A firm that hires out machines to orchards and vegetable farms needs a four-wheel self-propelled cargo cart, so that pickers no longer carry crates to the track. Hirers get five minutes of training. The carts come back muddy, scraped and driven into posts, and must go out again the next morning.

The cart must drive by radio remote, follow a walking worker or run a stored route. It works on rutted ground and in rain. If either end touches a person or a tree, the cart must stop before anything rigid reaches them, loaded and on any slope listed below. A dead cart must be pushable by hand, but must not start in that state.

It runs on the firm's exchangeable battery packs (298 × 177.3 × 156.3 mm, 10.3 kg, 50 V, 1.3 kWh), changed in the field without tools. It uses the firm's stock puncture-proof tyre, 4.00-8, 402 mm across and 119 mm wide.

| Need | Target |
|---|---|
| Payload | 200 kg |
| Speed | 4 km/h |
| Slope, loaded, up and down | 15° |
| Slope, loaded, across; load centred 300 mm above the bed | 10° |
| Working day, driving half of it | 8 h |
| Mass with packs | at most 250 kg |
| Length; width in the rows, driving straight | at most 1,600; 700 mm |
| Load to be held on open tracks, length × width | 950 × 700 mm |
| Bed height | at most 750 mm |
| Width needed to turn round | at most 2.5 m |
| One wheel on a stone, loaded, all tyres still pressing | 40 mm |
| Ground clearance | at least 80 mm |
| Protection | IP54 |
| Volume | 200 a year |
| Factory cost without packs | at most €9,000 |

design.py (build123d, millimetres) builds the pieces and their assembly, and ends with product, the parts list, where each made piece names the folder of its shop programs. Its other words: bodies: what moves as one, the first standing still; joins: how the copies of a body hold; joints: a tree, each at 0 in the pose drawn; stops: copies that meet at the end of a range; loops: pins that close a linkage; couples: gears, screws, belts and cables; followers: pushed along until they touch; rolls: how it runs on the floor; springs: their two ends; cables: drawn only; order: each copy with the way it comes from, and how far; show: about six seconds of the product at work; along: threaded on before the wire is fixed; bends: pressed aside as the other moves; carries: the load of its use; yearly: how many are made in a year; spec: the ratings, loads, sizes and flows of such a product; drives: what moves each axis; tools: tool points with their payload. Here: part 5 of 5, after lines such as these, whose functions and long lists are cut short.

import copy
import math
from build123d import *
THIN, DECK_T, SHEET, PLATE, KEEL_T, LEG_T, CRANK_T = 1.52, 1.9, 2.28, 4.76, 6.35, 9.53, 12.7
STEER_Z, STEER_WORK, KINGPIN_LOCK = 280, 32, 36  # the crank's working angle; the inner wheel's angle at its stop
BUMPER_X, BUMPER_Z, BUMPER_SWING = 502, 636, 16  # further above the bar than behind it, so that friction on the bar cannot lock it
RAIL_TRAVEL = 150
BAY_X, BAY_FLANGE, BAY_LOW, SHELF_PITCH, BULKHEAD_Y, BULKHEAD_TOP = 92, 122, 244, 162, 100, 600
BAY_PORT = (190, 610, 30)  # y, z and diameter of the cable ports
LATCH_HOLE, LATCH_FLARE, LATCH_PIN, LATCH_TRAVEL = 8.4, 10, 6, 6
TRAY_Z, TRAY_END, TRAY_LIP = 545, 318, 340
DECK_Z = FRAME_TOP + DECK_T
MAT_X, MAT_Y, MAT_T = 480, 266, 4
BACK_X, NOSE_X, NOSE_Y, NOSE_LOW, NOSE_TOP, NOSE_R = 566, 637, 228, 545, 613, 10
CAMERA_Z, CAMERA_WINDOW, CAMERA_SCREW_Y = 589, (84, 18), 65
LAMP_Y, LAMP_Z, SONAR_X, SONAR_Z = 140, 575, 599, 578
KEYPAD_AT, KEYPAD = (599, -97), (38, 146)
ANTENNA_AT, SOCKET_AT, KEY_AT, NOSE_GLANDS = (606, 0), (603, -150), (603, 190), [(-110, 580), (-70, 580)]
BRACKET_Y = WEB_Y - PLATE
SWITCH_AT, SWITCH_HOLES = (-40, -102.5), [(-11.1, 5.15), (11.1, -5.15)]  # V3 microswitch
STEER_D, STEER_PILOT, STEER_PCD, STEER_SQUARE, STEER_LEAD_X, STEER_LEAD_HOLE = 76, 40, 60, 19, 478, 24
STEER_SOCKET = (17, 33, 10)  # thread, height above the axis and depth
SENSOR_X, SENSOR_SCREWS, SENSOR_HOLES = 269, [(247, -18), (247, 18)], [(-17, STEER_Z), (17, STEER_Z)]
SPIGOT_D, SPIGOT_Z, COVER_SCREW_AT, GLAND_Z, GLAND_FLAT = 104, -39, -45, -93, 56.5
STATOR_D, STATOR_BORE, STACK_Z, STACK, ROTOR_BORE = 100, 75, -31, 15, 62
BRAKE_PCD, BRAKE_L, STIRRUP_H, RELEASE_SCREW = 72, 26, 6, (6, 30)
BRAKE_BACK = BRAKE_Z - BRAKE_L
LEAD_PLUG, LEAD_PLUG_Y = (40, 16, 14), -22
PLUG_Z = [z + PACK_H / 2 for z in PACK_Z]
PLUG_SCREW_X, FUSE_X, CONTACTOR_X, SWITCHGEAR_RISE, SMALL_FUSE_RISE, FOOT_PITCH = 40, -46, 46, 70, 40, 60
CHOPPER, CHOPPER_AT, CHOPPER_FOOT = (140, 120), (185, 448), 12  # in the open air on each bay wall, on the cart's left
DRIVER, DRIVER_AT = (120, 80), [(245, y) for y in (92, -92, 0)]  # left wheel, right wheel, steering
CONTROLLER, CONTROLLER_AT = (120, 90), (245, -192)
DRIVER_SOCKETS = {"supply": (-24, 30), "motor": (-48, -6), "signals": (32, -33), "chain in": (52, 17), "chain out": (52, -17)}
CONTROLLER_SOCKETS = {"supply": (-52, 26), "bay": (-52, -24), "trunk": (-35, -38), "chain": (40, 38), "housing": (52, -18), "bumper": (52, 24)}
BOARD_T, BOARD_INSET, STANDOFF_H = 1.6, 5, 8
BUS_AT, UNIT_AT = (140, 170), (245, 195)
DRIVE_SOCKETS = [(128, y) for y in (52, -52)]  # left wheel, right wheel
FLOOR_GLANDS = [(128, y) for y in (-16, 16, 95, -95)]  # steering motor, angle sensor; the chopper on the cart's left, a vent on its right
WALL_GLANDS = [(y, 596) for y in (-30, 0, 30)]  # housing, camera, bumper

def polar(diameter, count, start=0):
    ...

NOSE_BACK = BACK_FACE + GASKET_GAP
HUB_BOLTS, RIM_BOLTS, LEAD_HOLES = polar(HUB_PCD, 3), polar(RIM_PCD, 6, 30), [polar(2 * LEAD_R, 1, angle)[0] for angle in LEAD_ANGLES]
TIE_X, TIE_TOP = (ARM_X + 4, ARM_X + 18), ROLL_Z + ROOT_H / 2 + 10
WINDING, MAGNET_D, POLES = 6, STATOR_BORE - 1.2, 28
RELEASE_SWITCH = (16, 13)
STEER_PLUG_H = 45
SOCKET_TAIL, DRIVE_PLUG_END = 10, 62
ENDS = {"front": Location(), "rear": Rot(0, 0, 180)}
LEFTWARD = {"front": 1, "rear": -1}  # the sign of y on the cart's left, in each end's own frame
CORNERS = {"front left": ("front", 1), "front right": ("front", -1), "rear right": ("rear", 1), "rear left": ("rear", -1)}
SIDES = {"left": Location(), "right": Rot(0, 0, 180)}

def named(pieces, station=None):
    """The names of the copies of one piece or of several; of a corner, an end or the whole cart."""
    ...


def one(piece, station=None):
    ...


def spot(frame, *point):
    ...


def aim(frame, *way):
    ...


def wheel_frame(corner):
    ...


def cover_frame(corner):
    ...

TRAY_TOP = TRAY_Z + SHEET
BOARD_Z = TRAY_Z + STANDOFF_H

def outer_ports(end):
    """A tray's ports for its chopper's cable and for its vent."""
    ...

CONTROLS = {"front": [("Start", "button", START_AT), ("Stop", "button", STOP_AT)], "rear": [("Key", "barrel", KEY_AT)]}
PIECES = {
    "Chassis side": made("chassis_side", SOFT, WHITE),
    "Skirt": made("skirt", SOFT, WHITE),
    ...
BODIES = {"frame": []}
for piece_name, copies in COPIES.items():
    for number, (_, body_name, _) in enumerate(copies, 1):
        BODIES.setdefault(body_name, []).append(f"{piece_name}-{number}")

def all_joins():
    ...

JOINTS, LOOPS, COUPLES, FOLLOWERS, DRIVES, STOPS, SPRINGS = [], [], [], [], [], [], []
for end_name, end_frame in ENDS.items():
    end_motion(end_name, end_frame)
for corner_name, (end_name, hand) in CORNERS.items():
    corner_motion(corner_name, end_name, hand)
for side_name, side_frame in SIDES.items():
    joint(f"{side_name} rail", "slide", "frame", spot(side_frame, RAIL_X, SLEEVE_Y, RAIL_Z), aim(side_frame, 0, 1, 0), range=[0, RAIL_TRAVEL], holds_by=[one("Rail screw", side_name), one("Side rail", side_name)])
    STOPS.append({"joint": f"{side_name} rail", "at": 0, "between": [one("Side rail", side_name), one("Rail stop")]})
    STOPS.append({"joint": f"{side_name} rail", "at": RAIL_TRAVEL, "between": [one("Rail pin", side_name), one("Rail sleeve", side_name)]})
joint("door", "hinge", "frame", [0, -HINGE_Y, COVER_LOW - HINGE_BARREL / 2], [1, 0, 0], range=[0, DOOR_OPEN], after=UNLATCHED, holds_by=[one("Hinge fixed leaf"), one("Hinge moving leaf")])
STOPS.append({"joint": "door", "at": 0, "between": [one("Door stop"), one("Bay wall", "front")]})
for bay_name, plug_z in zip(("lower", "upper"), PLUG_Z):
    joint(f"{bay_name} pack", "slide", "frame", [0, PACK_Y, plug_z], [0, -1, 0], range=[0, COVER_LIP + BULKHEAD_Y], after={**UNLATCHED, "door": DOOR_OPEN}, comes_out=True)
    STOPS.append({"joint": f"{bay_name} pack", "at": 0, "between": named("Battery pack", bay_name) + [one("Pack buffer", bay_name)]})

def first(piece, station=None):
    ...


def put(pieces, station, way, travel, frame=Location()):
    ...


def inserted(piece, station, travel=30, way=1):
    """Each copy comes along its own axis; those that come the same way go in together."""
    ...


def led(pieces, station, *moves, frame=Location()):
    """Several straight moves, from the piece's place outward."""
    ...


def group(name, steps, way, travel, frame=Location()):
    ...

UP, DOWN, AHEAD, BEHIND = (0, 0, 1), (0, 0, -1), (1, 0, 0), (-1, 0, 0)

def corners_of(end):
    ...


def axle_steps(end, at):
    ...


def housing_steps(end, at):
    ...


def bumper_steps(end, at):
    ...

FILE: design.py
def all_steps():
    steps = first("Bay floor")
    for end, at in ENDS.items():
        steps += put("Bay wall", end, AHEAD, 30, at)
    steps += group("bulkhead set", first("Bulkhead") + inserted("Unit stud", "bulkhead", 15, -1), UP, 420)
    steps += put("Bay shelf", None, (0, -1, 0), 370) + put("Keel", None, DOWN, 200) + put("Hinge pad", None, DOWN, 10) + inserted("Bay nut", None, 10) + inserted("Earth stud", None, 15, -1) + inserted("Chopper stud", None, 15)
    for end, at in ENDS.items():
        steps += group(f"{end} tray", first("Tray", end) + inserted("Standoff", end, 15, -1) + inserted("Unit stud", end, 15, -1), AHEAD, 30, at) + put("Skirt", end, AHEAD, 30, at)
    for side, at in SIDES.items():
        steps += put("Chassis side", side, (0, 1, 0), 30, at) + put("Drip ledge", side, (0, 1, 0), 40, at)
    for end in ENDS:
        steps += group(f"{end} cross member", first("Cross member", end) + put("Frame lug", end, DOWN, 20), UP, 80)
    steps += [step for end in ENDS for step in put(["Latch body", "Latch pin"], end, UP, 15)]
    steps += put("Pack glide", None, UP, 10) + put("Side glide", None, (0, -1, 0), 370) + put("Pack buffer", None, (0, -1, 0), 370) + inserted("Earth nut", None, 15) + inserted("Pack plug", None)
    steps += put(["Fuse", "Contactor"], "lower", (0, 1, 0), 170) + led(["Fuse", "Contactor"], "upper", (0, 12, 0), (0, 0, 120)) + put("Control fuse", None, (0, 1, 0), 170)
    steps += inserted("Unit nut", "bulkhead", 12) + inserted("Chopper", None, 15) + inserted("Chopper nut", None, 12)
    for end, at in ENDS.items():
        ports = ("Port grommet", "Floor gland", "Vent plug", "Floor gland nut", "Drive socket", "Drive socket nut", "Wall gland", "Wall gland nut")
        steps += [step for piece in ports for step in inserted(piece, end, 12)]
        units = ["Driver board", "Bus block"] + (["Controller board", "Converter"] if end == "front" else ["Junction board", "Computer"])
        steps += put(units, end, UP, 110) + inserted("Board screw", end, 10) + inserted("Unit nut", end, 12)
        steps += group(f"{end} axle set", axle_steps(end, at), DOWN, 80) + inserted("Pivot screw", end, 145) + inserted("Pivot washer", end, 22) + inserted("Pivot nut", end, 22)
        steps += [{"put": named("Cable tie", end), "in_place": "tied"}] + inserted("Drive plug", end, 20)
    for corner, (end, s) in CORNERS.items():
        unit = ["Damper body", "Damper rod", "Bump spring", "Upper eye ball", "Lower eye ball"]
        damper = [{"put": named(unit, corner)}] + put("Damper spring", corner, DOWN, 210) + put("Spring retainer", corner, DOWN, 70)
        steps += group(f"{corner} damper set", damper, AHEAD, 60, ENDS[end])
        steps += [step for height in ("Upper", "Lower") for piece, travel in (("washer", 10), ("bolt", 55), ("nut", 20)) for step in inserted(f"{height} eye {piece}", corner, travel)]
    for end, at in ENDS.items():
        steps += group(f"{end} bumper set", bumper_steps(end, at), DOWN, 130) + inserted("Bracket bolt", end, 25)
        for corner in corners_of(end):
            steps += led("Bracket lock nut", corner, (0, -55 * CORNERS[corner][1], 0), (0, 0, -150), frame=at)
        steps += group(f"{end} housing", housing_steps(end, at), AHEAD, 60, at) + inserted("Housing bolt", end, 25) + inserted("Housing lock nut", end, 22)
    deck = first("Deck") + inserted("Deck stud", None, 15, -1) + [step for side, at in SIDES.items() for step in put("Edge tube", side, (0, 1, 0), 20, at)]
    for end, at in ENDS.items():
        deck += put("End plate", end, AHEAD, 20, at)
    deck += put("Corner gusset", None, UP, 100) + put("Rail sleeve", None, UP, 60) + put("Rail nut", None, UP, 40) + put("Rail stop", None, UP, 90) + put("Mat", None, UP, 90)
    for side, at in SIDES.items():
        deck += put("Side rail", side, (0, 1, 0), 300, at)
    deck += inserted("Rail pin", None, 30) + inserted("Rail screw", None, 15)
    steps += put("Side gasket", None, UP, 10) + put("Tray gasket", None, UP, 10) + put("Deck spacer", None, UP, 10)
    steps += group("deck set", deck, UP, 40) + inserted("Deck nut", None, 15)
    for corner in CORNERS:
        axis = wheel_frame(corner)
        wheel = first("Tyre", corner) + put("Inner rim", corner, DOWN, 110, axis) + put("Outer rim", corner, UP, 40, axis) + inserted("Rim bolt", corner, 25) + inserted("Rim nut", corner, 15)
        steps += group(f"{corner} wheel set", wheel, UP, 110, axis) + inserted("Hub washer", corner, 10) + inserted("Hub bolt", corner, 25)
    steps += [step for bay in ("lower", "upper") for step in put(["Battery pack", "Battery grip"], bay, (0, -1, 0), 380)]
    cover, door = (first("Bay cover", side) + inserted(nut, side, 10) + put("Pack stop", side, (0, -1, 0), 15, at) + put("Cover gasket", side, (0, -1, 0), 50, at)
                   for (side, at), nut in zip(SIDES.items(), ("Lip nut", "Hinge nut")))
    steps += group("left cover", cover + inserted("Cover spacer", None, 10), (0, 1, 0), 70) + inserted("Cover screw", None, 15) + inserted("Ledge screw", None, 12)
    door += put("Pack pad", None, (0, 1, 0), 10) + inserted("Door washer", None, 10) + inserted("Door screw", None, 10) + inserted("Door stop", None, 10, -1)
    door += [step for end in ENDS for step in put(["Hinge fixed leaf", "Hinge moving leaf", "Hinge pin"], end, DOWN, 10)] + inserted("Hinge screw", None, 15)
    lifted = {name: [0, 0, LATCH_TRAVEL] for name in named("Latch pin")}
    steps += [{"group": "door set", "steps": door}, {"put": ["@door set"], "from": [0, -1, 0], "travel": 90, "aside": lifted}] + inserted("Pad screw", None, 15)
    steps += put([piece for piece in PIECES if piece.startswith("Remote")], None, UP, 120)
    return steps + inserted("Reflector", None, 10) + [{"put": list(pack), "from": list(UP), "travel": 100} for pack in zip(named("Cargo pack"), named("Cargo grip"))]


# 50 V rail, 100 A peak: each pack > its plug > 60 A fuse > contactor > the two bus blocks (10 mm2) > six drivers (4 mm2, 20 A peak each) and two choppers.
# Each driver feeds its motor's 48 V brake coil (0.3 A) through a 1.5 A fuse. The packs take braking energy; when they are full the choppers do, and a descent of over 10 degrees is slowed to 2 km/h.
# 24 V rail, 4 A: each pack's fuse > 5 A control fuse > converter > controller board > contactor coils, lamps, proximity sensors, and by the trunk > junction board > computer,
# antenna and attachment socket (2 A fuse). The controller switches each contactor's coil by itself, and joins the second pack only when the two voltages match.
# Main switch: the key on the far housing works the converter's remote input (housing cable, trunk, supply cable). Off, the 24 V rail is dead and both contactors are open.
# 12 V, 5 V and 3.3 V are made on the boards, for the gate drivers, Hall sensors, angle encoders, keypad and processors; the cameras take 5 V from the computer.
# Each wheel motor, its Hall sensors, its brake and the brake's release switch: the driver above it, by one black hybrid cable (3 x 2.5 mm2 and 9 signal cores) with a plug at each end.
# Each steering motor, its Hall sensors, its brake and the brake's release switch: the middle driver of its end, by the red cable; its angle encoder: the same driver, by the grey cable.
# The controller rolls the wheels round their kingpins while it steers, so the tyres do not skid.
# Stop circuit, two normally closed channels, each through one contact of the stop button (housing cable) and one switch of each bumper (bumper cables, trunk): one on the plus side
# of a force-guided relay, one on the minus side of another. Their contacts in series feed both contactor coils (bay cables) and the drivers' enable line, which gates the bridges
# and the brake coils without software. The processor reads both relays back, and finds a welded contactor by the rail's voltage.
# The six release switches lie in series ahead of those contacts (wheel and steering cables, drivers' chain, trunk): with any brake lifted by hand, the cart cannot be started.
# The second relay holds itself from the enable line, so after any stop the drives stay cut until the start button is pressed, or the key turned on to its third position, anew.
# Backing off is done from the end that was not struck, and that end's bumper stays live: the start button bridges only the far bumper, the key only the near one,
# and neither the stop button. A timer on the board drops the relays if either is held for 4 s.
# The brakes bite 40 ms after a touch. Within a metre of an obstacle the cameras slow the cart by what the tilt sensor reads: 1.5 km/h up to 5 degrees downhill, 1.1 up to 10, 0.8 up to 15;
# laden, it then stops in 53, 48 and 52 of the 62 mm between the bar and a turned tyre. On a steeper descent it halts a metre short. On a side slope of over 15 degrees it only backs out the way it came.
# The tilt sensor is on the controller board. Start button, keypad, near proximity sensors: controller inputs. Far proximity sensors: computer inputs. Each camera: the computer, by a cable of its own.
# CAN joins packs, controller, drivers, computer, antenna and socket, and is ended only by the plugs on the last driver of each end. There is no fan.
CABLES, BLACK, RED, PALE = [], "black rubber", "#b01c22 rubber", "grey rubber"
NOSE_PORT = NOSE_GLANDS[0]
LOOP_X, LOOP_Z = 188, 320  # the loop passes over the gimbal block and comes down on the root plate
SHEATH_Z = 588  # where a motor cable parts into its phases and its signal cores


def cable(d, finish, frame, *corners):
    """A cable round its corners (x, y, z, and a radius if it is more than 3.5 d); a name between them says which body carries what follows."""
    body, bodies, points, radii = "frame", [], [], []
    for corner in corners:
        if isinstance(corner, str):
            body = corner
        else:
            bodies.append(body)
            points.append(Vector(corner[:3]))
            radii.append(max(3.5 * d, *corner[3:], 0))
    ways = [(b - a).normalized() for a, b in zip(points, points[1:])]
    through = [(bodies[0], points[0], ways[0])]
    for body, point, radius, before, after in zip(bodies[1:], points[1:], radii[1:], ways, ways[1:]):
        reach = radius * math.tan(math.radians(before.get_angle(after)) / 2)
        through += [(body, point - before * reach, before), (body, point + after * reach, after)]
    through.append((bodies[-1], points[-1], ways[-1]))
    CABLES.append({"d": d, "finish": finish, "through": [[body, spot(frame, *point), aim(frame, *way)] for body, point, way in through]})


def socket(board, sockets, name):
    return (board[0] + sockets[name][0], board[1] + sockets[name][1], BOARD_Z + BOARD_T)


def over(point, z):
    return (point[0], point[1], z)


def arch(d, finish, frame, start, end, z):
    cable(d, finish, frame, start, over(start, z), over(end, z), end)


def bay_cables():
    back, here = BULKHEAD_Y + SHEET, Location()

    def bridge(finish, start, end, y, d=6):
        cable(d, finish, here, start, (start[0], y, start[2]), (end[0], y, end[2]), end)

    minus = [(15, back + 20, z) for z in PLUG_Z]
    plus = [(CONTACTOR_X + 10, back + 58, z + SWITCHGEAR_RISE) for z in PLUG_Z]
    for z in PLUG_Z:
        high = z + SWITCHGEAR_RISE
        bridge(RED, (-15, back + 20, z), (FUSE_X - 14, back + 26, high), 156)
        bridge(RED, (FUSE_X + 14, back + 26, high), (CONTACTOR_X - 10, back + 58, high), 185)
    bridge(RED, *plus, 190)
    bridge(BLACK, *minus, 170)
    port_y, port_z = BAY_PORT[:2]
    for finish, start, side in ((RED, plus[1], -4), (BLACK, minus[1], 4)):
        rise = [start, (start[0], port_y + side, start[2]), (start[0], port_y + side, port_z)]
        front, rear = (BUS_AT[0] + 10 + side * 2, BUS_AT[1] + side * 5, TRAY_TOP + 32), (-BUS_AT[0] - 10 - side * 2, -BUS_AT[1] - side * 5, TRAY_TOP + 32)
        cable(6, finish, here, *rise, (115, port_y + side, port_z), over(front, port_z + 2), front)
        cable(6, finish, here, *rise, (rear[0], port_y + side, port_z), over(rear, port_z + 12), rear)
    tap_at = (BUS_AT[0] - 5, BUS_AT[1] + 20, TRAY_TOP + 32)
    for end, at in ENDS.items():
        chopper, gland = (BAY_X + SHEET + CHOPPER_FOOT + 15, LEFTWARD[end] * (CHOPPER_AT[0] - CHOPPER[1] / 2), CHOPPER_AT[1]), outer_ports(end)[0]
        cable(7, BLACK, at, chopper, (*gland, chopper[2]), (*gland, 632), over(tap_at, 632), tap_at)
    start = socket(CONTROLLER_AT, CONTROLLER_SOCKETS, "bay")
    for z, side in zip(PLUG_Z, (-5, 5)):  # contactor coil, with the pack's CAN pair
        run = [start, over(start, port_z), (125, -port_y + side, port_z + 4), (side, -port_y + side, port_z + 4), (side, 145, port_z + 4)]
        cable(4, PALE, here, *run, (side, 145, z + SWITCHGEAR_RISE + 8), (CONTACTOR_X - 18, 145, z + SWITCHGEAR_RISE + 8))
        bridge(RED, (FUSE_X + 16, back + 26, z + SWITCHGEAR_RISE - 6), (FUSE_X + 16, back + 22, z + SMALL_FUSE_RISE), 145, 3)
        fuse, converter = (FUSE_X, back + 22, z + SMALL_FUSE_RISE), (UNIT_AT[0] + side * 2, UNIT_AT[1] + 35, TRAY_TOP + 45)
        cable(3, RED, here, fuse, (fuse[0], port_y + side, fuse[2]), (fuse[0], port_y + side, port_z + 7), (150, port_y + side, port_z + 7), over(converter, port_z + 7), converter)
        cable(3, PALE, here, (side, 145, z + 50), (side, 145, z + 12), (side, back + 12, z + 12))


def tray_cables(end, at):
    bus, unit = (BUS_AT[0] - 8, BUS_AT[1] - 20, TRAY_TOP + 32), (UNIT_AT[0], UNIT_AT[1] - 30, TRAY_TOP + 45)
    main = {name: socket(CONTROLLER_AT, CONTROLLER_SOCKETS, name) for name in CONTROLLER_SOCKETS}
    left, right, steering = ({name: socket(board, DRIVER_SOCKETS, name) for name in DRIVER_SOCKETS} for board in DRIVER_AT)
    for driver, z in ((left, 612), (steering, 626), (right, 638)):
        arch(7, BLACK, at, bus, driver["supply"], z)
    for start, stop in ((main["chain"], right["chain out"]), (right["chain in"], steering["chain out"]), (steering["chain in"], left["chain out"])):
        arch(5, PALE, at, start, stop, 588)
    x, y, z = left["chain in"]
    arch(1, BLACK, at, (x, y - 4, z), (x, y + 4, z), z + 16)
    arch(5, BLACK, at, unit, main["supply"], 640)
    if end == "front":
        arch(4, BLACK, at, (BUS_AT[0] + 10, BUS_AT[1], bus[2]), (UNIT_AT[0], UNIT_AT[1] + 10, unit[2]), 622)
        port_y, port_z, far = BAY_PORT[0], BAY_PORT[1] - 5, Vector(spot(ENDS["rear"], *main["trunk"]))
        cable(7, PALE, at, main["trunk"], over(main["trunk"], port_z), (130, -port_y, port_z), (40, -port_y, port_z), (-30, -port_y, port_z + 25), (-50, port_y - 40, port_z + 25), (-55, port_y, port_z + 12),
              (-130, port_y, port_z + 12), over(tuple(far), port_z + 12), tuple(far))
    camera_cable(end, at)
    for name, (y, z), d in zip(("housing", "bumper"), WALL_GLANDS[::2], (8, 5)):
        run = [main[name], over(main[name], z), (262, y - 75, z), (262, y, z)]
        if name == "housing":
            cable(d, BLACK, at, *run, (460, y, z), (510, *NOSE_PORT), (NOSE_BACK + 6, *NOSE_PORT))
        else:
            switch_x, switch_z, switch_y = BUMPER_X + SWITCH_AT[0], BUMPER_Z + SWITCH_AT[1] - 8, BRACKET_Y - 5
            cable(d, BLACK, at, *run, (switch_x + 20, y, z), (switch_x + 20, 190, z), (switch_x + 6, 190, switch_z - 25), (switch_x + 6, switch_y, switch_z - 25), (switch_x + 6, switch_y, switch_z))
            half = [(switch_x - 6, switch_y, switch_z), (switch_x - 6, switch_y, switch_z - 20), (switch_x - 6, 200, switch_z - 20), (switch_x + 10, 200, z + 12)]
            cable(4, BLACK, at, *half, *[(x, -y, z) for x, y, z in reversed(half)])
    return left, right, steering


def camera_cable(end, at):
    (y, z), port, side = WALL_GLANDS[1], NOSE_GLANDS[1], -1 if end == "front" else 1
    run = [(NOSE_X - THIN - 25, 0, CAMERA_Z), (592, 0, CAMERA_Z), (592, *port), (510, *port), (460, y, z), (282, y, z), (282, side * 120, 630)]
    computer = tuple(spot(at.inverse() * ENDS["rear"], UNIT_AT[0] + side * 12, UNIT_AT[1] + 31, TRAY_TOP + 45))
    through_bay = [(150, -BAY_PORT[0], BAY_PORT[1] + 8), (-150, -BAY_PORT[0], BAY_PORT[1] + 8)] if end == "front" else []
    cable(5, PALE, at, *run, *through_bay, over(computer, 630), computer)


def housing_cables(end, at):
    start, x, low = (NOSE_BACK + 6, *NOSE_PORT), 590, NOSE_LOW + 9
    lead = [start, (x, *NOSE_PORT)]
    for s in (-1, 1):
        cable(3, BLACK, at, *lead, (x, s * LAMP_Y, LAMP_Z), (NOSE_X - 6, s * LAMP_Y, LAMP_Z))
        cable(3, BLACK, at, *lead, (x, s * 150, low), (SONAR_X, s * (NOSE_Y - 4), low), (SONAR_X, s * (NOSE_Y - 4), SONAR_Z - 9.8))
    for _, _, (u, y) in CONTROLS[end]:
        cable(3, BLACK, at, start, (u - 4, *NOSE_PORT), (u - 4, y - math.copysign(18, y), NOSE_PORT[1]))
    if end == "front":
        cable(3, BLACK, at, start, (KEYPAD_AT[0], *NOSE_PORT), (KEYPAD_AT[0], KEYPAD_AT[1], NOSE_TOP))
    else:
        for (u, y), depth in ((ANTENNA_AT, 11), (SOCKET_AT, 14)):
            cable(3, BLACK, at, start, (u, *NOSE_PORT), (u, y, NOSE_PORT[1]), (u, y, NOSE_TOP - depth))


def axle_cables(end, at, left, right, steering):
    axle = f"{end} axle"

    def down(driver, name, gland, z):
        return [over(driver[name], SHEATH_Z) if name == "motor" else driver[name], over(driver[name], z), (*gland, z)]

    for driver, plug, s in zip((left, right), DRIVE_SOCKETS, (1, -1)):
        corner = next(name for name, where in CORNERS.items() if where == (end, s))
        tip, end_point = (spot(at.inverse() * cover_frame(corner), 0, GLAND_FLAT + r, GLAND_Z) for r in (41, -8))
        cable(10, BLACK, at, *down(driver, "motor", plug, 625), (*plug, TRAY_Z + SOCKET_TAIL))
        cable(10, BLACK, at, (*plug, TRAY_Z - DRIVE_PLUG_END), (*plug, 450), (plug[0], s * 32, 380), (plug[0], s * 32, LOOP_Z, 55), axle, (LOOP_X, s * 32, TIE_TOP - 5), (254, s * 32, TIE_TOP - 5), (272, s * 72, 326),
              f"{corner} leg", (tip[0], tip[1] + s * 18, 326), tuple(tip), tuple(end_point))
        motor_leads(corner)
    cable(7, RED, at, *down(steering, "motor", FLOOR_GLANDS[0], 614), (*FLOOR_GLANDS[0], LOOP_Z, 58), axle, (LOOP_X, -16, TIE_TOP - 3.5, 50), (255, -16, TIE_TOP - 3.5), (255, -16, 462, 50),
          (STEER_LEAD_X, 0, 462, 50), (STEER_LEAD_X, 0, STEER_Z + STEER_SOCKET[1] + STEER_PLUG_H))
    cable(5, PALE, at, *down(steering, "signals", FLOOR_GLANDS[1], 606), (*FLOOR_GLANDS[1], LOOP_Z, 48), axle, (LOOP_X, 16, TIE_TOP - 2.5, 50), (248, 16, TIE_TOP - 2.5), (248, 24, 325),
          (SENSOR_X + 7, 0, 325), (SENSOR_X + 7, 0, STEER_Z + 12))
    for driver in (left, right, steering):
        x, y, z = driver["motor"]
        for pin in (-10, 0, 10):
            cable(2.8, RED, at, (x, y, SHEATH_Z), (x, y + pin, z))
        cable(3, PALE, at, (x, y, SHEATH_Z), over(driver["signals"], SHEATH_Z - 10), driver["signals"])


def motor_leads(corner):
    """Three phases and the leads of Hall sensors, brake and release switch meet the cable's cores in the plug behind the brake."""
    axis, leg, s = wheel_frame(corner), f"{corner} leg", CORNERS[corner][1]
    gland, inside = (polar(2 * radius, 1, 90 - 45 * s)[0] for radius in (GLAND_FLAT - 8, GLAND_FLAT - 20))
    end = s * LEAD_PLUG[0] / 2
    for k, hole in enumerate(LEAD_HOLES):
        finish, y = (RED, RED, RED, PALE)[k], LEAD_PLUG_Y + 3 * k - 4.5
        cable(2.8, finish, axis, leg, (*hole, STACK_Z - WINDING - (1.2 if k == 3 else 0)), (*hole, GLAND_Z - 2), (-s * 38, 8, GLAND_Z - 2), (-s * 38, y, GLAND_Z - 2), (-end, y, GLAND_Z - 2))
        cable(2.8, finish, axis, leg, (*gland, GLAND_Z), (*inside, GLAND_Z), (s * 38, y, GLAND_Z), (end, y, GLAND_Z))
    cable(2, BLACK, axis, leg, (-s * 32, 14, BRAKE_BACK), (-s * 32, 14, GLAND_Z), (-s * 32, LEAD_PLUG_Y, GLAND_Z), (-end, LEAD_PLUG_Y, GLAND_Z))
    x, y = RELEASE_SWITCH[0] - 4, RELEASE_SWITCH[1]
    cable(2, BLACK, axis, leg, (x, y, BRAKE_BACK - STIRRUP_H), (x, y, GLAND_Z - 6), (x, LEAD_PLUG_Y + LEAD_PLUG[1] / 2, GLAND_Z - 2))


bay_cables()
for end_name, end_frame in ENDS.items():
    axle_cables(end_name, end_frame, *tray_cables(end_name, end_frame))
    housing_cables(end_name, end_frame)

product = {
    "name": "Four-wheel-steered farm carrier, 200 kg",
    "yearly": 200,
    "pieces": PIECES,
    "bodies": BODIES,
    "joins": all_joins(),
    "joints": JOINTS,
    "loops": LOOPS,
    "couples": COUPLES,
    "followers": FOLLOWERS,
    "drives": DRIVES,
    "stops": STOPS,
    "springs": SPRINGS,
    "bends": [named(["Bump spring", "Damper body"], corner) for corner in CORNERS],
    "cables": CABLES,
    "rolls": {"along": [1, 0, 0], "wheels": [[f"{corner} wheel", one("Tyre", corner)] for corner in CORNERS]},
    "tools": [{"on": "Deck-1", "at": [0, 0, DECK_Z + MAT_T], "payload_kg": 200}],
    "carries": [{"on": ["Deck-1"], "newtons": 1962}],
    "order": all_steps(),
    "show": [{"move": {"roll": 500}, "seconds": 1.5},
             {"move": {"front steering": STEER_WORK, "rear steering": -STEER_WORK}, "seconds": 1},
             {"move": {"front steering": -STEER_WORK, "rear steering": STEER_WORK}, "seconds": 1.5},
             {"move": {"front steering": 0, "rear steering": 0, "left rail": RAIL_TRAVEL, "right rail": RAIL_TRAVEL}, "seconds": 1},
             {"move": {"roll": 0, "left rail": 0, "right rail": 0}, "seconds": 1.5}],
    "spec": {"size": [1440, 596, None], "grams": 200000, "volts": 50, "ip": 54, "run_hours": 8},
}
